**Kick-off: seven-axis industrial robot arm, 20 kg payload**

Our customer hires out robot cells by the month to machine shops and packers. Each arm moves several times a year, is set up by strangers and runs two shifts. Cables snagged outside the arm are its most common repair. The seventh axis lets the elbow swing past fixtures while the tool stays put. The arm works behind guards.

**Targets**
- Volume: 400 a year.
- Payload: 20 kg, with its centre of mass up to 100 mm in front of the tool face.
- Reach: 910 mm from the shoulder to the wrist centre.
- Travel each way: base turn 160°, shoulder 100°, elbow 115°.
- Speed: base and shoulder 115°/s, tool turn 350°/s.
- Repeatability: ±0.15 mm.
- Mass: 135 kg at most, without the controller.
- Supply: 200 V, 2.2 kVA, from a separate cabinet that holds the amplifiers and the safety stop.
- It holds its load in any pose when power fails, and keeps its position count while it is stored.
- Eight 1 A signal lines and one air line (4 mm hose) run to the tool. No cable or hose runs outside between base and tool.
- Environment: 5 to 40 °C, workshop dust and oil mist, wiped down between hires, never hosed.
- The hirer's own workshop can replace one joint drive or one worn length of cabling.
- Safety standard: ISO 10218-1.

**Fixed interfaces**
- Floor plates: four M12 on a 240 mm square.
- Tools: six M6 and one 6 mm dowel on an 80 mm circle.

**Cost**
The arm without its controller should cost us no more than €22,000 to build. Processes and suppliers are open.

## Design

**What the load asks of each joint**

The worst pose is the arm stretched out level. I split the 910 mm reach into a 490 mm upper arm and a 420 mm forearm, and the tool face lies 180 mm beyond the wrist centre. With the load 100 mm further out, the payload asks 20 × 9.81 × 1.19 = 233 N m of the shoulder. The moving links add an estimated 190 to 220 N m, so the shoulder holds up to about 455 N m. The elbow sees 196 × 0.70 = 137 N m from the payload and about 200 N m in all. The wrist bend sees 196 × 0.28 = 55 N m, and about 61 N m with its own parts.

**Seven axes in one line**

Turning and bending joints alternate: base turn S, shoulder L, upper arm turn E, elbow U, forearm turn R, wrist bend B, tool turn T. Neighbouring axes meet, so the elbow can circle the line from shoulder to wrist while the tool stands still. A six-axis arm on a floor track also has seven axes, but it takes floor space and must shift the whole arm to move its elbow.

At each bending joint the next link hangs on one side. A fork would need a second bearing in line with the first, and would close off the cable's way out. One-sided support works because each reducer has a crossed roller bearing, whose rollers lie only 15 to 28 mm from the arm's centre plane.

**Cables decide the drive**

Ordinary solid-shaft servomotors would be cheaper, but the cables would have to pass round them. I use short hollow drives: strain wave reducer, frameless motor, brake and encoder round one open bore. Strain wave gears have practically no backlash, which the repeatability needs.

Seven tailored drives would fit each joint better. Three sizes serve the cost aim, because the pieces repeat.

| | Large: S, L | Medium: E, U | Small: R, B, T |
|---|---|---|---|
| Frame diameter, mm | 214 | 174 | 128 |
| Clear bore, mm | 35 | 25 | 16 |
| Motor, N m | 4.3 | 2.4 | 1.1 |
| Ratio | 161 | 161 | 121; T 81 |
| Rated / peak, N m | 480 / 1,100 | 250 / 450 | 86 / 170; T 62 / 170 |

The large drive gives 4.3 × 161 × 0.70 = 485 N m, rated at 480, against 455 needed. At its peak of 1,100 N m, 645 N m is left for acceleration. At 130°/s its motor turns at 3,490 rpm. T needs little torque but must be quick: with 81 to 1 it reaches 400°/s at 5,400 rpm. With 121 to 1 the same speed would need 8,070 rpm.

Every joint has a spring-applied brake. On the large size it holds 6 × 161 = 966 N m at the output, before friction.

One absolute encoder sits on each motor shaft. A second one at the output would correct the reducer's wind-up, but would add seven encoders to the cost. A battery in the base keeps the turn counts: seven boards at 10 µA use 0.6 Ah of its 8 Ah in a year.

**Links that open for the fitter**

The six links are cored sand castings in A356 aluminium, tempered to T6, with walls of 5 to 8 mm. At 400 a year, six die-casting tools would be hard to pay back, and milling these hollow shapes from solid would waste most of the metal. Iron would weigh about 2.7 times as much for the same shape and use up the shoulder's margin. Cores set the rounded hollows, and joint faces, bores, cover faces and screw seats are milled.

Each link has a large opening, so that harness and plugs can be reached. Its cover lies on a 0.5 mm nitrile gasket and carries no load, so on the open necks thick chords stiffen the side walls. In the elbow a gusset joins the skirt to the barrel.

The base is cast iron, since no joint has to move its mass. The shoulder's 1,100 N m peak asks about 1,100 / 0.34 = 3.2 kN of one M12 when the arm points at a corner. The large drive's frame is cast iron too. It sits on the shoulder axis or below it, so its weight costs the shoulder no torque.

Twelve M8 screws hold the shoulder drive in the turret at 27 kN each. A bare 13 mm head would press on the aluminium with about 390 MPa. Hardened 18 mm washers bring that down to 141 MPa. With friction of 0.15, the joint slips at 12 × 27,000 × 0.15 × 0.074 = 3,600 N m.

**Turned and flat pieces**

Shafts are 42CrMo4, hardened and ground for bearings and seals. Rotor yokes and output flanges are C45. The smaller frames and the encoder caps are turned from 6061 bar. Acetal liners keep the harness off the fast shafts; on T an aluminium tube does, bonded into the tool flange. Brackets, plug carriers and panels are laser-cut steel, which needs no tooling.

Reducers, motors, brakes, encoder kits, bearings, seals and connectors are bought. The reducers' hole patterns, the flat brakes, the code discs and the small motor's short stack are made to order.

**Wires that twist instead of trailing**

The lines run through the bores, loose and greased in a slack fabric sleeve, and are clamped in every link. Turning joints have a slack turn. In a bending joint the bore is short: if it took all the twist, the elbow's 130° over 124 mm would be 1,050° a metre. Thick sheathed cables can't bear that, so motors and brakes get single wires, and no screened line is over 1.8 mm.

The harness is made in four sections, which part at plugs under the shoulder, elbow and wrist covers. The tool's lines end in a block 25 mm behind the tool face, with a nine-pole socket and a hose barb. Through the wrist the air hose is 3.2 mm instead of 4 mm, so that it bears the twist.

**Building and stripping**

1. Each drive is built and run in on the bench.
2. E, R and T are plugged to their harness sections on the bench, since their sockets are buried later.
3. The arm grows from the base outward, link and drive in turn, because the shoulder, elbow and wrist drives each cover two screws of the link that holds them.
4. The remaining harness is threaded, clamped at mid-travel and plugged in.
5. Gaskets and covers close the links, and a gasketed plate closes the base's pocket. Then the zeros are set and the brakes tested.

Stripping goes the other way. The screws under the shoulder, elbow and wrist covers free the arm beyond in one piece, once its harness is unplugged and untied and its earth wire is unscrewed.

**Check against the brief**

The thicker castings, hard stops and lifting cradle asked for below aren't in the model that follows yet, and hold up its release.

- Payload: missed on the strength of two castings. Static torque is met at every joint but the shoulder, where 455 of 480 N m is too close to call on estimated masses. Fatigue and the tilting load on the output bearings are to be tested. The turret's saddle corner and the forearm's seat edge are estimated at 63 MPa reversed, where the casting bears about 70. A margin of 1.1 is too thin where a crack drops the arm: both must be thickened to bring this to 70 / 1.5 = 47 MPa, and the shoulder's torque worked out again from weighed parts.
- Reach: met, 490 + 420 = 910 mm.
- Travel: met, at 180°, 115° and 130°, as long as the hard stops leave the 160°, 100° and 115° asked for. A forbidden zone set in the controller keeps the folded arm off its own base.
- Speed: not shown under load. The gearing allows 130 and 400°/s, but at 115°/s the large motor already induces about 160 of its 200 V. What its windings take at full torque has to be worked out.
- Repeatability: to be tested. The castings alone sag an estimated 2.6 mm under 20 kg. That hurts absolute accuracy more than repeatability.
- Mass: open. The estimated 120 kg leaves 15 kg for the thicker castings and the hard stops, which have yet to be drawn and weighed.
- Supply: to be tested. Lifting at full speed takes 455 × 2.27 / 0.70 = 1.5 kW at the shoulder motor, so not all axes can work at full power together. At its 1,100 N m peak the shoulder motor alone would take 1,100 × 2.27 / 0.70 = 3.6 kW. So the controller is set to keep the power drawn from the supply within 2.2 kVA, which slows some combined moves and hard lifts.
- Holding without power and keeping the count: met by calculation. The brakes hold 966 N m at L, 483 at E and U and 169 at R and B, against 455, 200 and 61.
- Tool lines inside: met for the eight signal lines. The 4 mm hose is missed in the wrist, where it narrows to 3.2 mm, and to a 1.5 mm bore in the barb, so the air flow is to be tested. The wrist section bends most tightly and may wear first. Will the customer accept the narrower hose? A full 4 mm one would need a larger wrist.
- Dust and mist: to be tested. Covers and joints have seals. Through an open pocket, cooling slots or a hole in the base, mist would pass on through the open bores into the links. So the base is cast without slots or a hole on top, and its three openings, at the side pocket, the connectors and the bottom, are shut by steel plates on nitrile gaskets. With 2 kN a screw, even the bottom plate's gasket is pressed with 6 × 2,000 / 8,500 = 1.4 MPa, while mist arrives without pressure. The closed base runs warmer.
- Temperature: to be tested.
- Two shifts: life not shown. The reducers' hours have to be worked out and the harness tested in twist: at the wrist bend its screened lines may see 1,090 of the 1,110° a metre they bear.
- Moving between hirers: open. The foot has four M10 lifting threads, but the arm's weight lies above them, so its folded pose and slings have to be worked out.
- Workshop repair: missed until there is a lifting cradle. To change an inner drive, or a cabling section whose plugs are buried behind one, the arm beyond it must come off. A lifting cradle must carry it first, or it could drop on the fitter. The cradle's grips, balance and strength have to be worked out for each joint, and the repair then tested.
- ISO 10218-1: missed. Travel limits are in software, without hard stops. A control fault could drive the arm beyond them into someone: S, L and U need mechanical stops, on S adjustable to each cell, sized for full load and speed, which may take up their spare travel. The energy that each stop takes, its buffer and its seat in the castings have to be worked out. The rest of the standard is to be assessed.
- Floor and tool patterns: met, with four 14 mm holes on a 240 mm square, and six M6 and a 6 mm dowel hole on an 80 mm circle.
- Volume: served by sand casting, turning and laser cutting. Capacity is to be confirmed.
- Cost: not costed. Before release, quotes have to show whether it keeps to €22,000. Three drive sizes, sand castings and single encoders serve it.

design.py (build123d, millimetres) builds the pieces and their assembly, and ends with product, the parts list, where each made piece names the folder of its shop programs. Its other words: bodies: what moves as one, the first standing still; joins: how the copies of a body hold; joints: a tree, each at 0 in the pose drawn; couples: gears, screws, belts and cables; order: each copy with the way it comes from, and how far; show: about six seconds of the product at work; stands: false if it is held, hung or bolted down; mounted: what a wall, door or bench holds; carries: the load of its use; yearly: how many are made in a year; spec: the ratings, loads, sizes and flows of such a product; drives: what moves each axis; tools: tool points with their payload; harnesses: wires and cables with their ends, holds and runs, cut to length. Part 1 of 4:

FILE: design.py
"""Seven-axis industrial arm with hollow actuators: 20 kg payload, 910 mm reach."""

import math
from dataclasses import dataclass, replace
from functools import cache

from build123d import *


# ---------------------------------------------------------------- Axes
SHOULDER_HEIGHT = 410
UPPER_ARM_LENGTH = 490
FOREARM_LENGTH = 420
WRIST_LENGTH = 180
SHOULDER_ANGLE = -114.5
ELBOW_ANGLE = 130
SEAM = 1  # running gap between a frame and the next link

# ---------------------------------------------------------------- Screws and fits
PITCH = {2.5: 0.45, 3: 0.5, 4: 0.7, 5: 0.8, 6: 1, 8: 1.25, 9: 0.5, 10: 1.5}  # ISO 261; M9 is the tool socket's fine thread
TAP_DRILL = {2.5: 2.05, 3: 2.5, 4: 3.3, 5: 4.2, 6: 5, 8: 6.8, 9: 8.5, 10: 8.5}
CLEARANCE = {2.5: 2.7, 3: 3.4, 4: 4.5, 5: 5.5, 6: 6.6, 8: 9, 10: 11}  # ISO 273
COUNTERBORE = {3: 6, 4: 8, 5: 9.5, 6: 11, 8: 14, 10: 18}
HEAD = {2.5: (4.5, 2), 3: (5.5, 2.5), 4: (7, 3), 5: (8.5, 4), 6: (10, 5), 8: (13, 6), 10: (16, 8)}  # ISO 4762: head, key
WASHER = {5: (9, 1), 6: (11, 1.6), 8: (15, 2), 10: (18, 2)}  # ISO 10644, captive under the head of each link and clip screw: diameter, thickness
WASHER_SEAT = {6: 12, 8: 16, 10: 20}
MOUNT_WASHER, MOUNT_SEAT = (18, 3), 20  # hardened, under the screws that hold L: 27 kN press on the turret with 141 MPa
LEAD_IN = 0.5
PILOT_PLAY, SPIGOT_PLAY = 0.06, 0.15  # within an actuator, and between an actuator and a link
SCREW_LENGTHS = (6, 8, 10, 12, 14, 16, 20, 25, 30, 35, 40, 45, 50, 55)  # class 12.9; all but the earth screws go in with thread locker
STEEL, LIGHT = 1, 1.5  # least engaged length in diameters


def circle(d, count, start=0):
    """Points spaced evenly on a circle."""
    return [polar(d / 2, start + k * 360 / count) for k in range(count)]


def polar(radius, angle):
    return radius * math.cos(math.radians(angle)), radius * math.sin(math.radians(angle))


def both_sides(points):
    return [(side * u, v) for u, v in points for side in (1, -1)]


def corners(u, v):
    return both_sides([(u, v), (u, -v)])


def screw_length(m, grip, engage=LIGHT):
    return next(length for length in SCREW_LENGTHS if length >= grip + engage * m)


def thread_depth(m, grip, engage=LIGHT):
    """The tap goes two pitches past the screw's tip."""
    return math.ceil(screw_length(m, grip, engage) - grip + 2 * PITCH[m])


@dataclass(frozen=True, eq=False)
class Holes:
    """Like holes, sunk from a plane whose normal points out of the metal."""

    name: str
    plane: Plane
    points: list
    kind: str  # "drill", "sink" (with a flat floor), "ream" or "tap"
    d: float
    depth: float
    through: bool = False
    sunk: tuple = None  # counterbore: diameter, depth
    run_out: float = 1  # drilled beyond a blind reamed length

    @property
    def drilled(self):
        """The drill goes on past a blind thread or reamed length."""
        if self.through or self.kind in ("drill", "sink"):
            return self.depth
        return self.depth + (3 * PITCH[self.d] if self.kind == "tap" else self.run_out)


# ---------------------------------------------------------------- Actuators
# An actuator's z is its axis, toward the output; its frame seats on the link at z = 0.
BEARING_WIDTH = 7  # ISO 15 series 618
SEAL_WIDTH, SEAL_HEIGHT = 4, 3.5
HUB_RISE, HUB_LAND = 3, 6  # hub above the web, land between the bearings
SEAL_STOP, SEAL_RELIEF = 1, 0.5  # the seal's shoulder in that land, and its distance from the rear bearing
AIR_GAP, STATOR_RIM = 0.5, 2
YOKE_WALL, YOKE_FLAT, YOKE_LIP, PULLER_M = 3, 1.5, 1.5, 4
BEARING_PRESS, BEARING_SLIP = 0.01, 0.02  # one ring of each bearing is pressed, the other slides on with retaining compound
BOND_GAP = 0.1
SHIM = 1.5  # chosen to take up the rotor's end play, as the wave generator thrusts both ways
SEAL_PRESS = 0.2  # on a shaft seal's rubber rim
FLANGE_SPIGOT = 2  # centres the output flange in the circular spline
BRIM, RING_SKIRT = 2.5, 1.5  # the flexspline's brim, and the outer ring's skirt round it, which takes the frame's pilot
SKIRT_GAP = 0.3  # the skirt ends short of the frame, so that the screws clamp the brim alone
COLLAR_THICK, WAVE_WEB = 5, 5  # shaft's collar and the wave plug's web
BRAKE_PLATE, BRAKE_DISC = 2, 2
CAP_HEIGHT, CAP_FLOOR, WINDOW_PLAY, WINDOW_CORNER = 16, 2.5, 0.2, 1.5
GUARD_WALL, GUARD_ROUND, GUARD_COLLAR = 4, 3.5, (4, 2)  # lines the cable's hole in a link; its collar's width and depth
GUARD_PLAY = 0.2  # over that collar, so that the link seats on the flange alone
LINER_WALL, LINER_COLLAR, LINER_BARB = 1.5, 2, 0.3
LINER_GUIDE, LINER_PLAY = 4.2, 0.4  # a lip in the output flange carries the liner's far end
LINER_GLAND, LINER_CONE = (2, 1.25), (0.4, 1.2)  # a greased O-ring in that lip seals the hollow shaft, at under 0.07 m/s: its room's width and depth, and the cone that leads it on
LABYRINTH_GAP, LABYRINTH_END, LABYRINTH_PRESS = 0.25, 0.5, 0.08  # round the shaft, to the yoke's end, in the brake's H7 seat
LABYRINTH_GROOVES, LABYRINTH_GROOVE = 3, (1.2, 1.5)  # width, depth
CODE_HUB, SPACER_LENGTH = 6, 9
O_RING_CORD, O_RING_GROOVE = 1.5, (2.1, 1.2)
SOCKET_ANGLE = {"Motor": 150, "Brake": 190}  # the encoder's socket is at 0
SOCKET_MOUTH = {"Motor": (7, 7), "Brake": (7, 4)}  # Micro-Fit 3.0
SOCKET_WALL, SOCKET_FLANGE, SOCKET_PROUD = 1.25, 1.2, 2.5
SOCKET_CATCH, LATCH_NOTCH = (1.4, 1.4, 2.3), (3.5, 5)  # on the side toward the axis: the catch's height, width and length; the depth and width of the cap's notch for the plug's lever
LEAD_FOAM_WIDTH, FOAM_FITTED = 2.5, 2.9
LEAD_D, LEAD_LENGTH = 4.5, 10  # a sleeved lead, and its length behind the brake
CONTACT_PITCH, CONTACT_D, CONTACT_LENGTH = 3, 0.6, 5
ENCODER_WINDOW, FOAM_WIDTH, FOAM_THICK = (9, 14), 3, 4  # round the CLIK-Mate socket
READ_HEAD = (6, 7, 1.2)
RING_SCREWS, WAVE_SCREWS, BRAKE_SCREWS = 12, 4, 3
BOARD_THICK, BOARD_DEPTH, BOARD_WIDTH, BOARD_CORNER = 1.6, 23, 44, 11
BOARD_HOLES = [(9.5, 17), (9.5, -17)]
BOARD_READER, BOARD_SOCKET = 5, 15.5  # from the board's inner edge


@dataclass(frozen=True)
class Actuator:
    name: str
    gear: int  # size of the reducer
    ratio: int
    motor_nm: float
    gear_nm: float
    brake_nm: float
    rated: float
    peak: float
    amps: float
    frame_d: float
    frame_l: float
    frame_edge: float
    gear_z: float
    web: float
    sleeve_d: float
    sleeve_l: float
    mount_pcd: float
    mount_m: float
    mount_grip: float  # metal of the frame under a mounting screw's head; 0 if the frame is tapped from behind
    mount_dowel: float
    ring_d: float
    ring_h: float
    ring_pcd: float
    ring_m: float
    pitch_d: float
    spline_d: float
    spline_h: float
    spline_pcd: float
    spline_m: float
    flange_d: float
    flange_t: float
    flange_hole: float
    link_pcd: float
    link_m: float
    link_dowel: float
    shaft_d: float
    shaft_bore: float
    liner_bore: float
    bearing_d: float
    stator_d: float
    stack: float
    winding: float
    stator_bore: float
    rotor_bore: float
    brake_l: float
    yoke_press: float  # the middle of H6/s5
    guard_h: float
    link_angles: tuple = (30, 90, 150, 210, 270, 330)
    dowel_angle: float = 0

    hub_top = property(lambda a: a.gear_z + HUB_RISE)
    hub_foot = property(lambda a: a.hub_top - 2 * BEARING_WIDTH - HUB_LAND)
    hub_d = property(lambda a: a.rotor_bore - 2 * YOKE_WALL - 2)
    seal_d = property(lambda a: a.shaft_d + 2 * SEAL_HEIGHT)
    seal_z = property(lambda a: a.hub_foot + BEARING_WIDTH + SEAL_RELIEF + SEAL_STOP)
    stack_top = property(lambda a: a.gear_z - a.web - 1 - a.winding)
    stack_foot = property(lambda a: a.stack_top - a.stack)
    collar_top = property(lambda a: a.hub_top + 1 + COLLAR_THICK)
    wave_pcd = property(lambda a: a.shaft_d + 10)
    yoke_d = property(lambda a: a.shaft_d - 1)
    yoke_end = property(lambda a: a.disc_z - 0.5)
    yoke_stop = property(lambda a: a.yoke_end + YOKE_LIP)
    tail_d = property(lambda a: a.shaft_d - 3)
    dust_d = property(lambda a: a.tail_d + 10)
    tail_z = property(lambda a: a.brake_z - 0.5 - CODE_HUB)
    yoke_seat = property(lambda a: a.hub_foot - SHIM)
    yoke_foot = property(lambda a: a.stack_foot - 3)
    liner_d = property(lambda a: a.liner_bore + 2 * LINER_WALL)
    disc_d = property(lambda a: 2 * a.socket_r - 14)
    race_z = property(lambda a: a.gear_z + 0.45 * a.ring_h)
    o_rings = property(lambda a: (a.ring_pcd - a.ring_m - 7, a.pitch_d + 4))
    drive_d = property(lambda a: a.shaft_d + 8)
    disc_z = property(lambda a: -a.sleeve_l - BRAKE_PLATE - BRAKE_DISC)
    brake_z = property(lambda a: -a.sleeve_l - a.brake_l)
    brake_pcd = property(lambda a: (a.sleeve_d + a.stator_d - 2) / 2)
    cap_d = property(lambda a: a.sleeve_d - 0.6)
    cap_z = property(lambda a: a.brake_z - CAP_HEIGHT)
    board_x = property(lambda a: a.shaft_d / 2 + 5)
    socket_r = property(lambda a: a.stator_d / 2 - 8)
    flange_z = property(lambda a: a.gear_z + a.spline_h)
    face_z = property(lambda a: a.flange_z + a.flange_t)
    nose_z = property(lambda a: a.flange_z + SEAL_WIDTH)
    guide_z = property(lambda a: a.nose_z + 0.5)
    gland_z = property(lambda a: a.cap_z + CAP_FLOOR + BUSH_LENGTH - LINER_GUIDE / 2 if a is TOOL else a.guide_z + LINER_GUIDE / 2)
    spline_bore = property(lambda a: a.pitch_d + 1)
    guard_d = property(lambda a: a.flange_hole + 1)
    dowel_at = property(lambda a: polar(a.link_pcd / 2, a.dowel_angle))
    link_screws = property(lambda a: [polar(a.link_pcd / 2, angle) for angle in a.link_angles])


# An axis is rated at what its motor gives through the reducer (0.70 of it on the large size and at 81 to 1, else 0.65),
# and stays under gear_nm, the average torque that the reducer may carry.
LARGE = Actuator(
    "Large", gear=45, ratio=161, motor_nm=4.3, gear_nm=819, brake_nm=6, rated=480, peak=1100, amps=5,
    frame_d=214, frame_l=72, frame_edge=3, gear_z=44, web=8, sleeve_d=130, sleeve_l=4,
    mount_pcd=148, mount_m=8, mount_grip=0, mount_dowel=6,
    ring_d=190, ring_h=38, ring_pcd=176, ring_m=6, pitch_d=114, spline_d=152, spline_h=40, spline_pcd=136, spline_m=8,
    flange_d=156, flange_t=16, flange_hole=47, link_pcd=134, link_m=10, link_dowel=8,
    shaft_d=45, shaft_bore=39, liner_bore=35, bearing_d=58,
    stator_d=115, stack=25, winding=6, stator_bore=86, rotor_bore=72, brake_l=18, yoke_press=0.04, guard_h=15,
    link_angles=(30, 90, 150, 210, 270, 0), dowel_angle=330)  # the last screw lies behind the turret's neck
MEDIUM = Actuator(
    "Medium", gear=32, ratio=161, motor_nm=2.4, gear_nm=281, brake_nm=3, rated=250, peak=450, amps=4,
    frame_d=174, frame_l=32, frame_edge=0.5, gear_z=26, web=6, sleeve_d=116, sleeve_l=8,
    mount_pcd=160, mount_m=5, mount_grip=21, mount_dowel=4,
    ring_d=144, ring_h=28, ring_pcd=131, ring_m=5, pitch_d=81, spline_d=112, spline_h=29, spline_pcd=100, spline_m=5,
    flange_d=116, flange_t=12, flange_hole=37, link_pcd=100, link_m=8, link_dowel=6,
    shaft_d=35, shaft_bore=29, liner_bore=25, bearing_d=47,
    stator_d=100, stack=15, winding=5.5, stator_bore=75, rotor_bore=62, brake_l=16, yoke_press=0.04, guard_h=14.5)
SMALL = Actuator(
    "Small", gear=25, ratio=121, motor_nm=1.1, gear_nm=140, brake_nm=1.4, rated=86, peak=170, amps=2.5,
    frame_d=128, frame_l=15, frame_edge=0.5, gear_z=12, web=4, sleeve_d=100, sleeve_l=13,
    mount_pcd=120, mount_m=3, mount_grip=11.5, mount_dowel=3,
    ring_d=112, ring_h=23, ring_pcd=104, ring_m=3, pitch_d=63, spline_d=86, spline_h=24, spline_pcd=77, spline_m=4,
    flange_d=97, flange_t=11, flange_hole=27, link_pcd=80, link_m=6, link_dowel=6,
    shaft_d=25, shaft_bore=20, liner_bore=16, bearing_d=37,
    stator_d=85, stack=10, winding=4.5, stator_bore=63, rotor_bore=51, brake_l=13, yoke_press=0.033, guard_h=10)
ROLL = replace(SMALL, link_angles=(30, 60, 150, 210, 300, 330))  # on R, all six screws and their counterbores stand clear of the forearm's neck walls
TOOL = replace(SMALL, ratio=81, gear_nm=113, rated=62)  # T turns twice as fast: 5400 rpm at the motor, which then induces 144 V
TOOL_PIN_D, TOOL_PIN_ANGLE = 4, 120
TOOL_NOTCH = (4, 7, 3)  # width, length, depth
TUBE_SEAT, TUBE_HEAD, TUBE_MOUTH, TUBE_BOND = 4, 1.5, 17, 0.06  # T's liner turns with the flange: the depth of its seat, its head, its front bore, the play for retaining compound
BUSH_LENGTH, BUSH_WALL = 6, 3  # carries that tube's rear end in the cap
BLOCK_TOP, BLOCK_THICK, BLOCK_ANGLE = TOOL.face_z - 25, 6, -60  # shuts the tube deep in the open bore, and holds the tool's socket and air nipple
TOOL_SOCKET_AT, TOOL_SOCKET_M, TOOL_SOCKET_BODY, TOOL_SOCKET_NECK = (3, 0), 9, (10, 10), 8
NIPPLE_AT, NIPPLE_D, NIPPLE_BORE, NIPPLE_BARB = (-5.2, 0), 4, 1.5, 7
HOSE, WRIST_HOSE = (4, 2.5), (3.2, 2)  # a reducing union under the wrist's cover leads to the finer hose, which bears T's twist


# ---------------------------------------------------------------- Covers
# A cover lies on z = 0 with its drum round the origin and its tail toward +y.
@dataclass(frozen=True)
class Cover:
    radius: float
    half: float  # half the width of the tail
    length: float
    blend: float
    corner: float
    rim: float  # height at the drum's edge
    crown: float
    slope: float  # length over which the tail's end falls
    fall: float
    edge: float
    m: float
    angles: tuple  # screws on the drum, from the tail, each on both sides
    tail: tuple  # screws on the tail, each on both sides
    wall: float = 4
    boss: tuple = None  # a raised round field over the drum: radius, height

    seat = property(lambda c: c.rim - 3)
    notch = property(lambda c: 2 * c.m + 2)

    @property
    def screws(self):
        """Each screw's place, and the direction in which its notch opens."""
        turns = sorted({(90 + side * angle) % 360 for angle in self.angles for side in (1, -1)})
        return [(polar(self.radius - self.m - 3, t), t) for t in turns] + [(p, 0 if p[0] > 0 else 180) for p in both_sides(self.tail)]


COVER_FILLET = 3
GASKET, GASKET_FITTED, GASKET_INSET = 0.5, 0.4, 0.5
TURRET_COVER = Cover(107, 83, 159, 8, 12, 12, 40, 40, 16, 6, 4, (60, 100, 140, 180), ((76, 112), (73, 150)))
SHOULDER_COVER = Cover(118, 76, 160, 120, 22, 11, 36, 60, 17, 3, 4, (55, 105, 155), ((65, 148),))
UPPER_ARM_COVER = Cover(88, 58, 206, 40, 16, 9, 31, 60, 14, 3, 4, (75, 125, 180), ((51, 95), (51, 145), (47, 195)))
ELBOW_COVER = Cover(93, 51, 192, 70, 10, 8, 30, 50, 15, 2, 4, (52, 105, 157), ((44, 116), (40, 183)))
FOREARM_COVER = Cover(64, 43, 151, 30, 8, 11, 28, 120, 13, 3, 3, (90, 150), ((37, 64), (34, 142)), wall=3.5)
WRIST_COVER = Cover(63, 50, 96, 50, 36, 6, 24, 30, 6, 2, 3, (70, 125, 180), ((42, 70),), wall=3.5, boss=(48, 1.2))


# ---------------------------------------------------------------- Links
# A link's origin is on its pitch axis, which is y; z is its roll axis, toward the tool.
BACK_DRAFT = 0.04  # a cast face across the parting falls by this share of its half width
RIDGE_RADIUS = 300
BRACKET_THICK, BRACKET_WIDTH, BRACKET_SPAN, BRACKET_M = 2, 12, 26, 4
TONGUE_ANGLE, TONGUE_LENGTH, TONGUE_WIDTH = 45, 14, 14
CLIP_M, CLIP_AT, CLIP_EAR = 5, (12, 8), 6  # the clip's screw, in an ear of the tongue
CLIP_BAND, CLIP_THICK, CLIP_RUBBER, CLIP_WIDTH, CLIP_LEGS = 12, 0.8, 1.5, 14.4, 1.8  # DIN 3016
CLIPS = {8: (12.5, 281), 10: (13, 285), 12: (13.5, 289), 14: (14, 292)}  # bore: from its axis to the screw, and how far the rubber goes round
BASE_TONGUE_ANGLE = 20  # flatter, for the thickest bundle
RECESS_PLAY, SPOT_FACE = 2, 1.5  # cast room round a reducer, depth of a spot face
ZERO_SLOT, ZERO_FLAT = (8, 22, 4), (18, 32, 1.5)  # width, length, depth
SIDE_FLAT = (20, 0.5)  # on a large frame, a quarter turn from its zero slot: length, depth
DRUM_PAD, DRUM_PAD_Y = (18, 16, 1), -58  # on the top and the flanks of the turret's drum: width, length, height
ZERO_PIN, ZERO_PIN_INSET = 4, 4.5  # a two-pin gauge bridges the seam of each smaller joint at its zero
CARRIER_WIDTH, CARRIER_PAD, CARRIER_M, CARRIER_ANGLE = 6, 11, 5, 60  # the ring that carries the plugs under a cheek's cover
RIB_CORNER = 4
DRIVER_HOLE = 10  # in a drum, for a straight driver on each of the two screws in its neck; plugged flush and painted over
PLUG_THICK, PLUG_PRESS = 3, 0.6
EARTH_M, EARTH_WASHER, EARTH_LUG = 4, 1.2, 0.8  # a serrated washer and a ring terminal lie under each earth screw
PORT_M, PORT_SUNK = 5, (11, 5)  # seats for the zeroing fixture


@dataclass(frozen=True, eq=False)
class DrumLink:
    """Stands on a roll flange, and holds a pitch actuator in its drum; the cover is on -y."""

    roll: Actuator
    pitch: Actuator
    cover: Cover
    roll_seat: float  # z of the roll actuator's seat
    pitch_seat: float  # y of the pitch actuator's seat
    parting: float  # y of the cover's face
    back: float  # y of the neck's back
    radius: float
    top: float  # z of the barrel's top
    shoulder: float
    blend: float
    hump: tuple  # over the cable's way into the neck: radius, height
    wall: float
    plate: float
    seat_wall: float
    shelf: float  # metal under the two screws in the neck
    bracket: tuple  # y, z of the cable bracket
    earths: list  # the earth screws, in the cover's coordinates
    ribs: tuple  # inner edge of the chord in each side of the neck, in the cover's coordinates
    rib_depth: float
    port: tuple = None  # x, y, z
    ridge: tuple = None  # where the barrel's top falls away to both sides: half width, z at the flank, radius

    foot = property(lambda k: k.roll_seat + k.roll.frame_l + SEAM)
    face = property(lambda k: k.roll_seat + k.roll.face_z)
    cover_plane = property(lambda k: Plane((0, k.parting, 0), (-1, 0, 0), (0, -1, 0)))
    seat_plane = property(lambda k: Plane((0, k.pitch_seat, 0), (1, 0, 0), (0, 1, 0)))
    flange_plane = property(lambda k: Plane((0, 0, k.face), (0, 1, 0), (0, 0, 1)))
    carried = property(lambda k: k.pitch)
    driver = property(lambda k: k.roll)


@dataclass(frozen=True, eq=False)
class CheekLink:
    """Hangs on a pitch flange by its cheek, and holds a roll actuator in its barrel; the cover is on +y."""

    pitch: Actuator
    roll: Actuator
    cover: Cover
    pitch_seat: float
    roll_seat: float
    parting: float
    back: float  # y of the cheek's inner face
    skirt: tuple  # round the reducer: radius, length
    rim: tuple  # under the roll actuator: radius, length
    rows: tuple  # barrel: z, half width, reach away from the cheek, reach toward it, fullness toward it
    wall: float
    plate: float
    seat_wall: float
    bracket: tuple
    blend: float
    carrier: float  # radius of the plug carrier
    earths: list
    ribs: tuple = None
    rib_depth: float = 0
    port: tuple = None

    foot = property(lambda k: k.pitch_seat + k.pitch.frame_l + SEAM)
    face = property(lambda k: k.pitch_seat + k.pitch.face_z)
    cover_plane = property(lambda k: Plane((0, k.parting, 0), (-1, 0, 0), (0, 1, 0)))
    seat_plane = property(lambda k: Plane.XY.offset(k.roll_seat))
    flange_plane = property(lambda k: Plane((0, k.face, 0), (1, 0, 0), (0, 1, 0)))
    carried = property(lambda k: k.roll)
    driver = property(lambda k: k.pitch)


BASE_SEAT = 125
TURRET = DrumLink(
    LARGE, LARGE, TURRET_COVER, roll_seat=BASE_SEAT - SHOULDER_HEIGHT, pitch_seat=-33, parting=-68, back=0,
    radius=107, top=-160, shoulder=20, blend=10, hump=(34, 40), wall=8, plate=13, seat_wall=17, shelf=35, bracket=(-60, -102),
    earths=both_sides([(60, 92)]), ribs=((110, 0), (86, 26), (54, 72), (54, 175)), rib_depth=68)
TURRET_SADDLE = -74  # z of the saddle's two horns
SHOULDER = CheekLink(
    LARGE, MEDIUM, SHOULDER_COVER, pitch_seat=TURRET.pitch_seat, roll_seat=211, parting=86, back=41, skirt=(107, 8), rim=(87.5, 20),
    rows=((121, 48, 48, 48, 2.2), (124, 64, 64, 64, 2.3), (132, 77, 77, 77, 2.4), (145, 84, 84, 83, 2.4), (161, 85, 85, 84.5, 2.3), (177, 85, 85, 84.5, 2.1), (194, 85, 85, 84.5, 2)),
    wall=8, plate=12, seat_wall=15, bracket=(84, 106), blend=20, port=(SHOULDER_COVER.radius, 72, 15),
    carrier=89, earths=both_sides([(50, 128)]), ribs=((100, 72), (62, 48), (38, 48), (38, 156)), rib_depth=45)
UPPER_ARM = DrumLink(
    MEDIUM, MEDIUM, UPPER_ARM_COVER, roll_seat=SHOULDER.roll_seat - UPPER_ARM_LENGTH, pitch_seat=-22, parting=-72, back=-24,
    radius=93, top=-136, shoulder=8, blend=8, hump=None, wall=7, plate=12, seat_wall=15, shelf=14, bracket=(-60, -108), port=(-93, 8, -214), ridge=(52, -186, 40),
    earths=both_sides([(41, 120)]), ribs=((90, 0), (60, 22), (35, 54), (35, 160), (42, 182), (42, 202)), rib_depth=60)
ELBOW = CheekLink(
    MEDIUM, ROLL, ELBOW_COVER, pitch_seat=UPPER_ARM.pitch_seat, roll_seat=228, parting=64, back=42, skirt=(91.5, 38), rim=(67, 21),
    rows=((96, 32, 12, 54, 3.2), (112, 37, 26, 58, 3.5), (130, 41, 40, 60, 3.8), (146, 45, 50, 61, 4), (162, 50, 58, 62, 4.2),
          (178, 58, 62.5, 62, 4.2), (194, 63, 63, 62, 2.7), (210, 63, 63, 62, 2)),
    wall=6, plate=10, seat_wall=12, bracket=(62, 95), blend=12, port=(-92, 42, -14),
    carrier=67, earths=both_sides([(34, 138)]), ribs=((64, 80), (44, 52), (22, 52), (22, 125), (24, 150), (36, 188)), rib_depth=22)
ELBOW_GUSSET = [(56, 68), (38, 87, 12), (35, 116)]  # joins the skirt to the barrel's end, and runs out into its flanks: x, z on each side
GUSSET_ROOT = 4  # radius between the gusset's face and the barrel
FOREARM = DrumLink(
    ROLL, SMALL, FOREARM_COVER, roll_seat=ELBOW.roll_seat - FOREARM_LENGTH, pitch_seat=-7, parting=-51, back=-8,
    radius=62, top=-132, shoulder=8, blend=5, hump=(27, 36), wall=5, plate=7, seat_wall=12, shelf=12, bracket=(-28, -74), port=(62.5, 0, -147), ridge=(51, -149, 8),
    earths=both_sides([(32, 84)]), ribs=((66, 0), (52, 18), (27, 48), (27, 100), (35, 118), (35, 140)), rib_depth=43)
FOREARM_BAND = (65.5, 8, 7)  # at the barrel's foot: radius, length, taper
WRIST = CheekLink(
    SMALL, TOOL, WRIST_COVER, pitch_seat=FOREARM.pitch_seat, roll_seat=WRIST_LENGTH - SMALL.face_z, parting=57, back=10, skirt=(65.5, 10), rim=(66.5, 12),
    rows=((68, 40, 40, 40, 2.2), (70, 51, 51, 49, 2.3), (76, 59, 59, 56, 2.4), (86, 62.5, 62.5, 60, 2.4), (98, 63, 63, 62, 2.2), (110, 63, 63, 63, 2), (124, 63, 63, 63, 2)),
    wall=5, plate=7, seat_wall=12, bracket=(54, 55), blend=8, port=(63, 46, -12), carrier=44, earths=[(29, 62)])

# ---------------------------------------------------------------- Base
DRAFT = 1.5
FOOT_SIDE, FOOT_THICK, FOOT_CORNER, FOOT_SPOT = 280, 22, 20, 2
FOOT_HOLE_SPAN, FOOT_HOLE_D = 240, 14
FOOT_JACK_HOLE, FOOT_DOWEL_HOLE = (85, 130), (-60, 130)
FOOT_RELIEF, FOOT_PAD = 40, 5
COLLAR_R, COLLAR_TOP, COLLAR_BLEND, COLLAR_PCD = 126, 98, 9, 237
NECK_R = 82
BASE_WALL, BASE_FLOOR, BASE_CEILING = 9, 15, 87
POCKET_X, POCKET_HALF, POCKET_TOP, POCKET_NOTCH, POCKET_WALL = 131, 79, 90, 82, 7
POCKET_BLEND = 14
POCKET_SCREWS = [(-69, 80), (0, 80), (69, 80), (-69, 16), (0, 16), (69, 16)]  # y, z
POCKET_PLATE = (156, 82, 48)  # width, height, z of its middle
POCKET_BLOCK = (33, 30, 14, 34)  # y, width, depth, top
BOX_BACK, BOX_TOP, BOX_EDGE = -210.6, 162, 6
BOX_PLAN = [(-70, 98), (-141, 98, 10), (-166, 126, 10), (-217, 126, 10)]
BOX_SCOOP = (129, 148)  # radius of the box's front at the collar and at its top
HATCH_D, HATCH_PLATE_D, HATCH_PCD, HATCH_DEPTH = 166, 196, 182, 9.4
PANEL_WIDTH, PANEL_HEIGHT, PANEL_Z, PANEL_LAND, SHEET = 216, 136, 82, 16, 4
SHEET_M = 4
FOOT_SPOTS = [((70, 121), (128, 121)), ((58, 135), (140, 135))]  # spot faces, as slots
FOOT_SPOT_WIDTH, ANCHOR_SPOT = 20, 38  # the round one seats an ISO 7089 washer for M12
FOOT_DATUM, FOOT_DATUM_SPANS = 143, ((-122, -67), (94, 122))  # milled pads that set the foot against stops: along its front edge, and along its right edge
EARTH_BLOCK, EARTH_BOSSES = (-195, -191, -180), [(-78, -41), (-62, -41)]  # x of the bosses' faces and of the block's; their places behind the panel
SOCKET_AT, SOCKET_CUT, SOCKET_HOLES = [(-56, 0), (0, 0)], (35, 60), (32, 83)  # size 10 B bulkhead housings
INSERT_LENGTH = 14
USER_AT, AIR_AT, NECK_HOLE, NECK_LENGTH = (42, 37), (72, 37), 16.2, 10  # M12 socket and air inlet, each with an M16 neck
EARTH_AT, BATTERY_AT, BATTERY_SPAN, BATTERY_CASE, BATTERY_HEIGHT = (80, 17), (60, -20), 46, (34, 54), 18


# ================================================================ Shared features
def profile(points, plane=Plane.XY):
    """A closed outline; a third number rounds that corner."""
    with BuildSketch(plane) as sketch:
        with BuildLine():
            Polyline(*[p[:2] for p in points], close=True)
        make_face()
        for u, v, radius in (p for p in points if len(p) == 3):
            fillet(sketch.vertices().sort_by_distance((u, v, 0))[0], radius)
    return sketch.sketch


def turn(points, mode=Mode.ADD):
    """Revolves an outline of radius and z."""
    revolve(profile(points, Plane.XZ), Axis.Z, mode=mode)


def turned(points, plane=Plane.XY):
    """A body of revolution about a plane's normal."""
    with BuildPart() as body:
        revolve(profile(points, Plane(plane.origin, plane.x_dir, -plane.y_dir)), Axis(plane.origin, plane.z_dir))
    return body.part


def ring(bore, d, z0, z1, mode=Mode.ADD):
    turn([(bore / 2, z0), (d / 2, z0), (d / 2, z1), (bore / 2, z1)], mode)


def chamfered(points):
    """An outline in which a third number chamfers that corner."""
    out = []
    for before, corner, after in zip(points[-1:] + points, points, points[1:] + points[:1]):
        if len(corner) == 2:
            out.append(corner)
            continue
        for other in (before, after):
            share = corner[2] / math.dist(corner[:2], other[:2])
            out.append((corner[0] + (other[0] - corner[0]) * share, corner[1] + (other[1] - corner[1]) * share))
    return out


def posts(plane, points, d, height, mode=Mode.ADD):
    """Round bosses or bores from a plane."""
    with BuildSketch(plane) as sketch:
        with Locations(*points):
            Circle(d / 2)
    extrude(sketch.sketch, height, dir=plane.z_dir, mode=mode)


def block(x, y, z, mode=Mode.ADD):
    """A box between three pairs of coordinates."""
    with Locations((min(x), min(y), min(z))):
        Box(*[abs(b - a) for a, b in (x, y, z)], align=Align.MIN, mode=mode)


def drill(*patterns):
    for holes in patterns:
        posts(holes.plane, holes.points, holes.d, -holes.depth, Mode.SUBTRACT)
        if holes.drilled > holes.depth:
            posts(holes.plane, holes.points, TAP_DRILL[holes.d] if holes.kind == "tap" else holes.d - 0.2, -holes.drilled, Mode.SUBTRACT)
        if holes.sunk:
            posts(holes.plane, holes.points, holes.sunk[0], -holes.sunk[1], Mode.SUBTRACT)


def above(z):
    return Plane.XY.offset(z)


def below(z):
    return Plane((0, 0, z), (1, 0, 0), (0, 0, -1))


def flipped(plane):
    return Plane(plane.origin, plane.x_dir, -plane.z_dir)


def seam_edges(whole, first, second):
    """The edges along which two fused bodies meet."""
    return [e for e in whole.edges() if all(body.shell().distance_to(e @ 0.5) < 0.001 for body in (first, second))]


# ================================================================ Covers
def keyhole(c, plane=Plane.XY, inset=0, longer=0):
    """The outline that a cover and its link share: a drum with a tail."""
    end = c.length + longer - inset
    with BuildSketch(plane) as sketch:
        with Locations(Rot(0, 0, 90)):
            Circle(c.radius - inset)
        Rectangle(2 * (c.half - inset), end, align=(Align.CENTER, Align.MIN))
        fillet([v for v in sketch.vertices() if 0 < v.Y < c.radius - inset], c.blend + inset)
        fillet(sketch.vertices().group_by(Axis.Y)[-1], max(c.corner - inset, 3))
    return sketch.sketch


def crown(c, inset=0):
    """A dome over the drum that runs on as a vault and falls at the tail's end."""
    rise = c.crown - c.rim
    vault = (c.radius**2 + rise**2) / (2 * rise)
    axis, top, end = c.crown - vault, c.crown - inset, c.length + 1
    with BuildPart() as body:
        with BuildSketch(Plane.YZ):
            with BuildLine():
                CenterArc((0, axis), vault - inset, 90, 60)
                Line((0, top), (end - c.slope, top))
                TangentArc((end - c.slope, top), (end, top - c.fall), tangent=(1, 0))
                y, z = polar(vault - inset, 150)
                Polyline((end, top - c.fall), (end, axis), (y, axis), (y, axis + z))
            make_face()
        revolve(axis=Axis((0, 0, axis), (0, 1, 0)))
    return body.part.rotate(Axis((0, 0, axis), (0, 1, 0)), 180)


def cover_skin(c, stock=0):
    """The cover's outside, with stock on its face."""
    with BuildPart() as cover:
        extrude(keyhole(c, above(-stock)), c.crown + stock + 1)
        draft(cover.faces().sort_by(Axis.Z)[1:-1], Plane.XY, DRAFT)
        add(crown(c), mode=Mode.INTERSECT)
        walls = [f for f in cover.faces() if abs(f.normal_at().Z) < 0.1]
        fillet([f.edges().sort_by(Axis.Z)[k] for f in walls for k in range(3, len(f.edges()))], c.edge)
        if c.boss:
            radius, height = c.boss
            add(turned([(0, c.rim), (radius + 4, c.rim), (radius - 8, c.crown + 2 * height), (0, c.crown + 2 * height)]) & crown(c, -height))
    return cover.part


def cover_opening(c, z=0):
    with BuildSketch(above(z)) as opening:
        add(keyhole(c, inset=c.wall + 1))
        add(notches(c, 0, c.wall), mode=Mode.SUBTRACT)  # a boss round each notch
        offset(amount=-COVER_FILLET)
        offset(amount=COVER_FILLET)
    return opening.sketch


def cover_hollow(c, stock=0):
    with BuildPart() as room:
        extrude(cover_opening(c, -stock), c.crown + stock)
        draft(room.faces().sort_by(Axis.Z)[1:-1], Plane.XY, DRAFT)
        add(crown(c, c.wall), mode=Mode.INTERSECT)
    return room.part


def notches(c, z, wall=0):
    """For the screw heads, open to the edge."""
    with BuildSketch(above(z)) as sketch:
        for place, angle in c.screws:
            with Locations(Location(place, angle)):
                SlotCenterPoint((0.8 * c.notch, 0), (0, 0), c.notch + 2 * wall)
    return sketch.sketch


def cover_holes(c):
    return Holes("cover screws", above(c.seat), [place for place, _ in c.screws], "drill", CLEARANCE[c.m], c.seat, through=True)


def make_cover(c):
    with BuildPart() as cover:
        add(cover_skin(c))
        add(cover_hollow(c), mode=Mode.SUBTRACT)
        extrude(notches(c, c.seat), c.crown, mode=Mode.SUBTRACT)
        drill(cover_holes(c))
    return cover.part


def make_gasket(c):
    with BuildPart() as gasket:
        extrude(keyhole(c, inset=GASKET_INSET), GASKET)
        extrude(cover_opening(c), GASKET, mode=Mode.SUBTRACT)
        posts(above(0), cover_holes(c).points, CLEARANCE[c.m], GASKET, Mode.SUBTRACT)
    return gasket.part


# ================================================================ Links: outer bodies
def slab(k, inset=0, longer=0, proud=0):
    """The neck or cheek: the cover's outline, from the cover's face to a gently crowned back."""
    c, way = k.cover, math.copysign(1, k.parting)
    back, wide, far = k.back + way * inset, c.radius + 1, k.parting + way * (proud + 1)
    with BuildPart() as body:
        extrude(keyhole(c, k.cover_plane.offset(proud), inset, longer), -abs(k.parting - k.back) - proud - 1)
        with BuildSketch():
            with BuildLine():
                edge = back + way * BACK_DRAFT * wide
                if isinstance(k, DrumLink):
                    FilletPolyline((-wide, edge), (0, back), (wide, edge), radius=RIDGE_RADIUS)
                else:
                    ThreePointArc((-wide, edge), (0, back), (wide, edge))
                Polyline((wide, edge), (wide, far), (-wide, far), (-wide, edge))
            make_face()
        extrude(amount=c.length + longer + 1, both=True, mode=Mode.INTERSECT)
        walls = [f for f in body.faces() if abs(f.normal_at().Y) < 0.1]
        fillet([e for f in walls for e in f.edges() if all(abs((e @ t).Y - back) < 2 * BACK_DRAFT * wide for t in (0, 1))], 3)
    return body.part


def drum_barrel(k, inset=0):
    """The round foot of a drum link, which caps the roll actuator."""
    r, top, seam_behind_cover = k.radius - inset, k.top - max(inset, 0), Plane((0, 0, 0), (0, -1, 0), (0, 0, 1))
    floor, wide = k.face + k.plate + SPOT_FACE if inset > 0 else k.foot, k.radius + 4
    if k.ridge:
        half, flank, bend = k.ridge
        ridge, side = (0, top, RIDGE_RADIUS), [(half - inset / 2, top - 2, bend - inset), (wide - inset, flank - inset / 2), (wide, k.foot)]
    else:
        ridge, side = (0, top + BACK_DRAFT * wide, RIDGE_RADIUS), [(wide, top), (wide, k.foot)]
    with BuildPart() as barrel:
        add(turned([(0, floor), (r, floor, 3) if inset > 0 else (r, floor), (r, top + 9), (0, top + 9)], seam_behind_cover))
        extrude(profile([ridge, *side, *[(-x, *rest) for x, *rest in side[::-1]]], Plane.XZ), k.radius + 1, both=True, mode=Mode.INTERSECT)
        fillet([e for e in barrel.edges() if e.geom_type != GeomType.LINE and (e @ 0.5).Z > floor + 4], k.shoulder - max(inset, 0) / 2)
    return barrel.part


def hump(k, inset=0):
    """A dome on the neck's back, under which the cable leaves the roll axis."""
    radius, top = k.hump[0] - inset, k.top + k.hump[1] - inset
    floor = k.face + k.plate + 2 * SPOT_FACE
    return turned([(0, floor), (radius, floor), (radius, top, radius - 2), (0, top)], Plane((0, k.back + 1, 0), (0, -1, 0)))


def cover_room(k, stock=0):
    """All that lies beyond the cover's face, up to a ledge behind its tail."""
    side, end = k.cover.radius + 30, ledge(k) - stock
    with BuildPart() as room:
        extrude(profile([(-side, -side), (side, -side), (side, end), (-side, end)], k.cover_plane.offset(stock)), 80)
    return room.part


def ledge(k):
    """How far the cover's face is milled along the tail."""
    return k.cover.length + 1 if isinstance(k, DrumLink) else k.roll_seat - k.rim[1] - 4


def drum_pads(k):
    (width, length, height), r = DRUM_PAD, k.cover.radius
    with BuildPart() as pads:
        with BuildSketch(Plane.XZ.offset(-DRUM_PAD_Y)):
            with PolarLocations(r, 3, angular_range=270):
                Rectangle(4 * height, width)
            with Locations(Rot(0, 0, -90)):
                Circle(r + height, mode=Mode.INTERSECT)
        extrude(amount=length / 2, both=True)
    return pads.part


@cache
def drum_skin(k, stock=0):
    """Barrel, neck and drum, with stock on the cover's face."""
    neck = slab(k, longer={TURRET: 30, UPPER_ARM: -12, FOREARM: 2}[k], proud=k.radius + k.parting + 12)
    barrel = drum_barrel(k, -0.1 if k.hump else 0)
    with BuildPart() as skin:
        add([barrel, neck])
        fillet(seam_edges(skin.part, barrel, neck), k.blend)
        add(cover_room(k, stock), mode=Mode.SUBTRACT)
        if k.hump:
            ring(2 * k.radius, 4 * k.radius, k.foot - 1, -ledge(k), Mode.SUBTRACT)
            add(hump(k))
        if k is FOREARM:
            band, length, taper = FOREARM_BAND
            turn([(0, k.foot), (band, k.foot), (band, k.foot + length), (k.radius - 0.5, k.foot + length + taper), (0, k.foot + length + taper)])
        if k is TURRET:  # the actuator's drum lies in a saddle of the neck
            posts(k.seat_plane.offset(stock), [(0, 0)], k.pitch.frame_d + 2 * RECESS_PLAY, 60, Mode.SUBTRACT)
            block((-k.radius, k.radius), (k.pitch_seat + stock, k.back + 1), (TURRET_SADDLE, 0), Mode.SUBTRACT)
            add(drum_pads(k))
        else:
            posts(k.seat_plane.offset(stock), [(0, 0)], 2 * k.cover.radius - 0.6, -10 - stock)
    return skin.part


def barrel_section(z, half, away, toward, fullness):
    """Half an ellipse away from the cheek, and a fuller curve toward it."""
    points = []
    for x, y in circle(2, 32, -90):
        n, reach = (fullness, toward) if y > 0 else (2, away)
        size = (abs(x) ** n + abs(y) ** n) ** (-1 / n)
        points.append((half * size * x, reach * size * y))
    with BuildSketch(above(z)) as section:
        with BuildLine():
            add(Edge.make_spline([Vector(p) for p in points], periodic=True, parameters=list(range(len(points) + 1))))
        make_face()
    return section.sketch


def cheek_barrel(k, inset=0):
    """The barrel of a cheek link, which flows from the cheek into the round rim."""
    sections = []
    for before, (z, half, away, toward, fullness), after in zip(k.rows[:1] + k.rows, k.rows, k.rows[1:] + k.rows[-1:]):
        lean = math.atan2(after[1] - before[1], after[0] - before[0])
        side, up = inset * math.cos(lean), inset * (math.sin(lean) if sections else 1)
        sections.append(barrel_section(z + up, half - side, away - side, toward - side, fullness))
    with BuildPart() as barrel:
        loft(sections)
    return barrel.part


def end_draft(k):
    """What is taken off the barrel's flat end, to crown it across the parting."""
    (z, half, *_), back = k.rows[0], k.back - 0.5
    axis, low = Axis((0, 0, z + half / BACK_DRAFT / 1.5), (0, 1, 0)), z - k.blend - 1
    with BuildPart() as wedge:
        revolve(profile([(-k.rim[0], low), (back, low), (back, z + 0.2, k.blend), (-k.rim[0], z + 0.2)], Plane.YZ).rotate(axis, -6), axis, 12)
    return wedge.part


def elbow_gusset():
    """Crowned across the parting, just behind the skirt's end."""
    wide, low, high = ELBOW_GUSSET[0][0] + 1, ELBOW.foot + 2, ELBOW.back + 5
    with BuildPart() as gusset:
        extrude(profile(ELBOW_GUSSET + [(-x, *rest) for x, *rest in ELBOW_GUSSET[::-1]], Plane.XZ), high, dir=(0, 1, 0))
        back = [(0, low, RIDGE_RADIUS), (wide, low + BACK_DRAFT * wide), (wide, high), (-wide, high), (-wide, low + BACK_DRAFT * wide)]
        extrude(profile(back), ELBOW.roll_seat, dir=(0, 0, 1), mode=Mode.INTERSECT)
    return gusset.part


@cache
def cheek_skin(k, stock=0):
    """Cheek, skirt, barrel and rim, with stock on the milled faces."""
    (rim, rim_length), (skirt, skirt_length) = k.rim, k.skirt
    low = k.roll_seat - rim_length
    cheek, barrel = slab(k, proud=30), cheek_barrel(k)
    with BuildPart() as skin:
        add([cheek, barrel])
        fillet(seam_edges(skin.part, cheek, barrel), k.blend)
        add(end_draft(k), mode=Mode.SUBTRACT)
        turn([(0, low - 8), (rim - 8, low - 8), (rim, low + 2, 3), (rim, k.roll_seat + stock), (0, k.roll_seat + stock)])
        add(cover_room(k, stock), mode=Mode.SUBTRACT)
        add(turned([(0, -stock), (skirt, -stock), (skirt, skirt_length, 2), (0, skirt_length + 4)], k.flange_plane.offset(k.foot - k.face)))
        if k is ELBOW:
            body, gusset = skin.part, elbow_gusset()
            add(gusset)
            fillet([e for e in seam_edges(skin.part, body, gusset) if (e @ 0.5).Z > k.rows[0][0] and (e @ 0.5).Y < k.foot + 5], GUSSET_ROOT)
    return skin.part


# ================================================================ Links: hollows and seats
def reducer_recess(k, grow=0, top=0):
    """The stepped room for the reducer that drives the link; grown by a wall, it is the hub round that room."""
    a = k.driver
    radii = [d / 2 + RECESS_PLAY + grow for d in (a.ring_d, a.flange_d)]
    wide, narrow = [k.cover.radius + 1 - 4.5 * n if grow and r > k.cover.radius - 2 * grow else r for n, r in enumerate(radii)]  # no slit is left beside the wall
    mouth, step = k.foot - k.face - 5, a.gear_z + a.ring_h - a.face_z + RECESS_PLAY + grow
    pilot = [(narrow, step, 2), (narrow, top, 1)] if grow else [(a.flange_d / 2 + top, step), (a.flange_d / 2 + top, top)]
    return turned([(0, mouth), (wide, mouth), (wide, step, 2), *pilot, (0, top)], k.flange_plane)


def bracket_plane(k):
    """Where the cable bracket lies; its y points along the tail."""
    y, z = k.bracket
    return Plane((0, y, z), k.cover_plane.x_dir, k.cover_plane.z_dir)


def flange_screws(k):
    """A drum link's screws, as x and y: those sunk from outside, and the two on the shelf in the neck."""
    points = [(-v, u) for u, v in k.roll.link_screws[4:] + k.roll.link_screws[:4]]
    return points[:4], points[4:]


def carrier_screws(k):
    return corners(*polar(k.carrier, CARRIER_ANGLE))


def chord(k, side):
    """Thickens one wall of the open neck, and runs out into the drum."""
    first, *between, last = k.ribs
    wall = k.cover.half - 1
    points = [first, *[(u, v, RIB_CORNER) for u, v in between], last, (wall, last[1]), (wall, k.cover.radius + 15), (first[0], k.cover.radius)]
    return profile([(side * u, *rest) for u, *rest in points], k.cover_plane.offset(7))


def shelf_size(k):
    """Half width of the shelf in a drum link's neck, and the y of its back."""
    x, y = flange_screws(k)[1][1]
    return x + k.roll.link_m + 1, y + k.roll.link_m + 1


@cache
def link_room(k):
    """The cored hollow of a link, less its bosses."""
    c, a = k.cover, k.driver
    deep = abs(k.parting - k.back)
    with BuildPart() as room:
        add(slab(k, k.wall, proud=6))
        if isinstance(k, DrumLink):
            if k.hump:
                add(hump(k, k.wall))
            else:
                add(drum_barrel(k, k.wall) - cover_room(k, -k.wall))
            block((-c.radius, c.radius), (k.parting - 7, k.back), (k.foot, k.face + k.plate + SPOT_FACE), Mode.SUBTRACT)
            if k is TURRET:
                with BuildSketch(above(k.face + k.plate)):  # the floor falls behind the shelf
                    with Locations((0, (k.parting + k.back) / 2 - 2)):
                        RectangleRounded(2 * (c.half - k.wall - 2), deep - 2 * k.wall - 6, 6)
                extrude(amount=k.shelf - k.plate + 4)
                posts(above(k.face), flange_screws(k)[0][::3], 34, 120, Mode.SUBTRACT)
                with BuildPart(mode=Mode.SUBTRACT):  # the seat's full thickness stops short of the two screws in the neck
                    posts(k.seat_plane, [(0, 0)], 2 * c.radius - k.wall, -k.seat_wall - SPOT_FACE)
                    block((-c.radius, c.radius), (k.parting, 0), (-k.pitch.mount_pcd / 2 - 10, -c.radius), Mode.SUBTRACT)
            reach, thick = (c.radius + k.wall + RECESS_PLAY, k.wall - 1.5) if k is TURRET else (c.radius + 1, k.seat_wall)  # behind the actuator's seat
            add(turned([(0, 0), (reach, 0, 3), (reach, 70), (0, 70)], k.seat_plane.offset(-thick)), mode=Mode.SUBTRACT)
            half, back = shelf_size(k)
            block((-half, half), (k.parting - 7, back), (k.face, k.face + k.shelf + SPOT_FACE), Mode.SUBTRACT)
            way = k.top - k.face - 3 if k.hump else k.plate + 3
        else:
            with BuildPart():
                add(cheek_barrel(k, k.wall))
                block((-100, 100), (-100, k.parting - 6), (0, k.roll_seat - k.seat_wall), Mode.INTERSECT)
            add(reducer_recess(k, k.wall, k.plate + SPOT_FACE), mode=Mode.SUBTRACT)
            way = k.plate + 3
        posts(k.cover_plane.offset(7), [place for place, _ in c.screws], 2 * c.m + 6, -7 - min(deep, 4 * c.m + 2), Mode.SUBTRACT)
        posts(bracket_plane(k).offset(SPOT_FACE), both_sides([(BRACKET_SPAN / 2, 0)]), BRACKET_WIDTH - 1, -abs(k.bracket[0] - k.back), Mode.SUBTRACT)
        for side in (1, -1) if k.ribs else ():
            extrude(chord(k, side), 7 + k.rib_depth, dir=-k.cover_plane.z_dir, mode=Mode.SUBTRACT)
        if isinstance(k, CheekLink):
            posts(k.cover_plane.offset(7), carrier_screws(k), CARRIER_PAD, -7 - deep, Mode.SUBTRACT)
        if k is WRIST:  # the other links have their earth screws in the chords
            posts(k.cover_plane.offset(7), k.earths, 3 * EARTH_M, -7 - deep, Mode.SUBTRACT)
        if k in (SHOULDER, WRIST):
            posts(port_holes(k).plane, [(0, 0)], PORT_SUNK[0] + 7, -20, Mode.SUBTRACT)
        posts(k.flange_plane.offset(-5), [(0, 0)], a.flange_hole + 3, way + 5)
    return room.part


def port_holes(k):
    return Holes("fixture seat", Plane(k.port, (0, 0, 1), (k.port[0], 0, 0)), [(0, 0)], "tap", PORT_M, PORT_SUNK[1] + 9, k is FOREARM, PORT_SUNK)


def mount_holes(a, seat, grip, spot):
    """In the piece that carries an actuator: for its twelve screws and its dowel."""
    points = circle(a.mount_pcd, RING_SCREWS, 15)
    dowel = Holes("frame dowel", seat, [(a.mount_pcd / 2, 0)], "ream", a.mount_dowel, a.mount_dowel)
    if a.mount_grip:
        return [Holes("frame screws", seat, points, "tap", a.mount_m, thread_depth(a.mount_m, a.mount_grip)), dowel]
    behind = flipped(seat.offset(-grip - SPOT_FACE))
    return [Holes("frame screws", behind, points, "drill", CLEARANCE[a.mount_m], grip + SPOT_FACE, True, (spot, SPOT_FACE)), dowel]

def zero_pin(at, outward):
    return Holes("zero pin", Plane(at, (0, 1, 0), (outward, 0, 0)), [(0, 0)], "ream", ZERO_PIN, ZERO_PIN + LEAD_IN, run_out=0)


def link_holes(k):
    c, a = k.cover, k.driver
    drum, under, seat = isinstance(k, DrumLink), flipped(k.flange_plane), WASHER_SEAT[a.link_m]
    holes = [
        Holes("cover screws", k.cover_plane, [place for place, _ in c.screws], "tap", c.m, thread_depth(c.m, c.seat)),
        Holes("bracket screws", bracket_plane(k).offset(SPOT_FACE), both_sides([(BRACKET_SPAN / 2, 0)]), "tap", BRACKET_M, SPOT_FACE + thread_depth(BRACKET_M, BRACKET_THICK), sunk=(BRACKET_WIDTH, SPOT_FACE)),
        Holes("flange screws", under, [(u, -v) for u, v in a.link_screws], "drill", CLEARANCE[a.link_m], k.shelf + 1 if drum else k.plate + 1, True),
        Holes("flange dowel", under, [(a.dowel_at[0], -a.dowel_at[1])], "ream", a.link_dowel, a.link_dowel + (1.5 if k is WRIST else 0.5)),
        Holes("earth screws", k.cover_plane, k.earths, "tap", EARTH_M, thread_depth(EARTH_M, EARTH_WASHER + EARTH_LUG)),
        *mount_holes(k.carried, k.seat_plane, k.seat_wall, MOUNT_SEAT)]
    if drum:
        (points, inside), top = flange_screws(k), k.top + 6
        if k is TURRET:
            holes.append(Holes("counterbores beside the neck", above(TURRET_SADDLE), points[::3], "sink", seat, TURRET_SADDLE - k.face - k.plate))
        else:
            holes.append(zero_pin((FOREARM_BAND[0] if k is FOREARM else k.radius, 0, k.foot + ZERO_PIN_INSET), 1))
        holes += [Holes("counterbores", above(top), points[1:3] if k is TURRET else points, "sink", seat, top - k.face - k.plate),
                  Holes("driver holes", above(c.radius), inside, "drill", DRIVER_HOLE, 2 * k.wall + 10, True)]
    else:
        holes += [Holes("spot faces", k.flange_plane.offset(k.plate + SPOT_FACE), a.link_screws, "sink", seat, SPOT_FACE),
                  Holes("carrier screws", k.cover_plane, carrier_screws(k), "tap", CARRIER_M, thread_depth(CARRIER_M, BRACKET_THICK))]
        if k is not WRIST:  # drilled through, these also hold the casting on its fixture
            holes.append(Holes("fixture holes", k.cover_plane, carrier_screws(k), "drill", TAP_DRILL[CARRIER_M], k.parting - pilot_plane(k).origin.Y + 1, True))
        if k is not SHOULDER:
            holes.append(zero_pin((-k.skirt[0], k.foot + ZERO_PIN_INSET, 0), -1))
    return holes + ([port_holes(k)] if k.port else [])


def lead_in(plane, d):
    """Chamfers the mouth of a bore."""
    add(turned([(0, 1), (d / 2 + LEAD_IN + 1, 1), (d / 2 - 1, -LEAD_IN - 1), (0, -LEAD_IN - 1)], plane), mode=Mode.SUBTRACT)


def zero_slot(plane):
    """Takes the key that sets the axis to zero."""
    width, length, depth = ZERO_SLOT
    with BuildSketch(plane) as slot:
        SlotOverall(length, width)
    extrude(slot.sketch, depth, both=True, mode=Mode.SUBTRACT)


TURRET_ZERO = Plane((0, -TURRET.radius, TURRET.foot + 17), (0, 0, 1), (0, -1, 0))
SHOULDER_ZERO = Plane((-SHOULDER_COVER.radius, SHOULDER.foot + 22, 0), (0, 1, 0), (-1, 0, 0))
FRAME_ZERO = Plane((-LARGE.frame_d / 2, 0, LARGE.frame_l - 18), (0, 0, 1), (-1, 0, 0))


def pilot_plane(k):
    """The mouth of the pilot that centres a link on its flange."""
    a = k.driver
    return flipped(k.flange_plane.offset(a.gear_z + a.ring_h - a.face_z + RECESS_PLAY))


def bore_depth(k):
    return k.seat_wall + 2 if isinstance(k, DrumLink) else max(k.seat_wall, k.roll_seat - k.rows[-1][0]) + 1


def make_link(k):
    drum = isinstance(k, DrumLink)
    with BuildPart() as link:
        add(drum_skin(k) if drum else cheek_skin(k))
        add(link_room(k), mode=Mode.SUBTRACT)
        add(reducer_recess(k), mode=Mode.SUBTRACT)
        lead_in(pilot_plane(k), k.driver.flange_d)
        posts(k.seat_plane, [(0, 0)], k.carried.sleeve_d, -bore_depth(k), Mode.SUBTRACT)
        lead_in(k.seat_plane, k.carried.sleeve_d)
        if drum:
            half, back = shelf_size(k)
            block((-half, half), (k.parting, back), (k.face + k.shelf, k.face + k.shelf + SPOT_FACE), Mode.SUBTRACT)
        else:
            posts(k.flange_plane.offset(k.foot - k.face), [(0, 0)], 2 * k.skirt[0] + 1, -20, Mode.SUBTRACT)
        if k.driver is LARGE:
            zero_slot(TURRET_ZERO if drum else SHOULDER_ZERO)
        drill(*link_holes(k))
    return link.part


# ================================================================ Base: outer body
def box_body(inset=0):
    """The connector box, scooped in front to clear the column."""
    side = [(x - inset * (0 < k < 3) * 0.4 + inset * (k == 3) * 2, y - inset, *r) for k, (x, y, *r) in enumerate(BOX_PLAN)]
    low, high = BOX_SCOOP
    floor, top = BASE_FLOOR if inset else 0, BOX_TOP - inset
    with BuildPart() as box:
        extrude(profile(side + [(x, -y, *r) for x, y, *r in side[::-1]], above(floor)), top - floor, taper=DRAFT)
        ledge = BASE_CEILING if inset else COLLAR_TOP - 1
        turn([(0, ledge), (low + inset, ledge), (high + inset, BOX_TOP + 1), (0, BOX_TOP + 1)], Mode.SUBTRACT)
        if not inset:
            fillet([e for e in box.edges() if ledge + 9 < (e @ 0.5).Z < top - 9 and (e @ 0.5).X > -high], BOX_EDGE + 2)
            fillet(box.faces().sort_by(Axis.Z)[-1].edges(), BOX_EDGE)
    return box.part


@cache
def base_skin(stock=0):
    """With stock on the faces that are milled from above."""
    lean = math.tan(math.radians(DRAFT))
    root = COLLAR_R + lean * (COLLAR_TOP - FOOT_THICK)
    with BuildPart() as pocket:
        with BuildSketch() as plan:
            with Locations(Rot(0, 0, 180)):
                Circle(root - 1)
            Rectangle(POCKET_X + 6, 2 * (POCKET_HALF + lean * POCKET_TOP), align=(Align.MIN, Align.CENTER))
            fillet([v for v in plan.vertices() if 0 < v.X < POCKET_X], POCKET_BLEND)
        extrude(amount=POCKET_TOP, taper=DRAFT)
        fillet(pocket.faces().sort_by(Axis.Z)[-1].edges().sort_by(Axis.X)[:-1], BOX_EDGE)
    with BuildPart() as base:
        with BuildSketch():
            RectangleRounded(FOOT_SIDE + 1, FOOT_SIDE + 1, FOOT_CORNER)
        extrude(amount=FOOT_THICK, taper=DRAFT)
        fillet(base.faces().sort_by(Axis.Z)[-1].edges(), 2)
        turn([(0, 1), (root + COLLAR_BLEND + 1, 1), (root + COLLAR_BLEND + 1, FOOT_THICK - 0.5), (root, FOOT_THICK, COLLAR_BLEND), (COLLAR_R, COLLAR_TOP + stock),
              (NECK_R + 1, COLLAR_TOP + stock), (NECK_R, BASE_SEAT + stock), (0, BASE_SEAT + stock)])
        with BuildSketch():
            (left, right), (near, far), deep = *FOOT_DATUM_SPANS, 6
            with Locations(((left + right) / 2, deep - FOOT_DATUM)):
                Rectangle(right - left, deep + 2, align=(Align.CENTER, Align.MAX))
            with Locations((FOOT_DATUM - deep, (near + far) / 2)):
                Rectangle(deep + 2, far - near, align=(Align.MIN, Align.CENTER))
        extrude(amount=FOOT_THICK - FOOT_SPOT - 1, taper=DRAFT)
        add(pocket.part)
        add(box_body())
    return base.part


PANEL_PLANE = Plane((BOX_BACK, 0, PANEL_Z), (0, -1, 0), (-1, 0, 0))
POCKET_PLANE = Plane((POCKET_X, 0, 0), (0, 1, 0), (1, 0, 0))
BASE_SEAT_PLANE = Plane((0, 0, BASE_SEAT), (0, 1, 0), (0, 0, 1))
EARTH_PLANE = PANEL_PLANE.offset(BOX_BACK - EARTH_BLOCK[0])
BASE_GRIP = BASE_SEAT - BASE_CEILING - SPOT_FACE
PANEL_SCREWS = [(u * (PANEL_WIDTH - PANEL_LAND) / 2, v * (PANEL_HEIGHT - PANEL_LAND) / 2) for u in (-1, 0, 1) for v in (-1, 0, 1) if u or v]
HATCH_SCREWS = circle(HATCH_PCD, 6, 30)
HATCH_BRACKET = Plane((26, -42, HATCH_DEPTH - GASKET_FITTED + BRACKET_THICK), (-1, 0, 0), (0, 0, -1))  # keeps the slack turn away from the pocket


@cache
def base_room():
    """The cored hollow: under the collar, through the side pocket and up into the box."""
    half, top = POCKET_HALF - POCKET_WALL, POCKET_TOP - POCKET_WALL
    y, width, depth, high = POCKET_BLOCK
    with BuildPart() as room:
        turn([(0, BASE_FLOOR), (COLLAR_R - BASE_WALL + 2, BASE_FLOOR, 4), (COLLAR_R - BASE_WALL, BASE_CEILING, 4), (0, BASE_CEILING)])
        add(box_body(BASE_WALL))
        extrude(profile([(-half, BASE_FLOOR, 4), (half, BASE_FLOOR, 4), (half, top), (-half, top)], POCKET_PLANE.offset(12)), -72)
        with BuildSketch(PANEL_PLANE.offset(10)):
            RectangleRounded(PANEL_WIDTH - 2 * PANEL_LAND, PANEL_HEIGHT - 2 * PANEL_LAND, 8)
        extrude(amount=-30)
        (left, level), (right, _) = EARTH_BOSSES
        block(EARTH_BLOCK[1:], (8 - left, -8 - right), (0, PANEL_Z + level + 8), Mode.SUBTRACT)
        posts(EARTH_PLANE.offset(SPOT_FACE), EARTH_BOSSES, 3 * EARTH_M, -8, Mode.SUBTRACT)
        posts(POCKET_PLANE.offset(12), POCKET_SCREWS, 14, -28, Mode.SUBTRACT)
        block((POCKET_X - depth, POCKET_X + 12), (y - width / 2, y + width / 2), (0, high), Mode.SUBTRACT)
        block((HATCH_D / 2 + 2, POCKET_X), (y - 3, y + 5), (0, BASE_FLOOR + 9), Mode.SUBTRACT)
        block((HATCH_D / 2 + 4, POCKET_X - 4), (half - 8, half + 1), (0, BASE_FLOOR + 7), Mode.SUBTRACT)
        posts(above(-5), [(0, 0)], HATCH_D, BASE_FLOOR + 6)
    return room.part
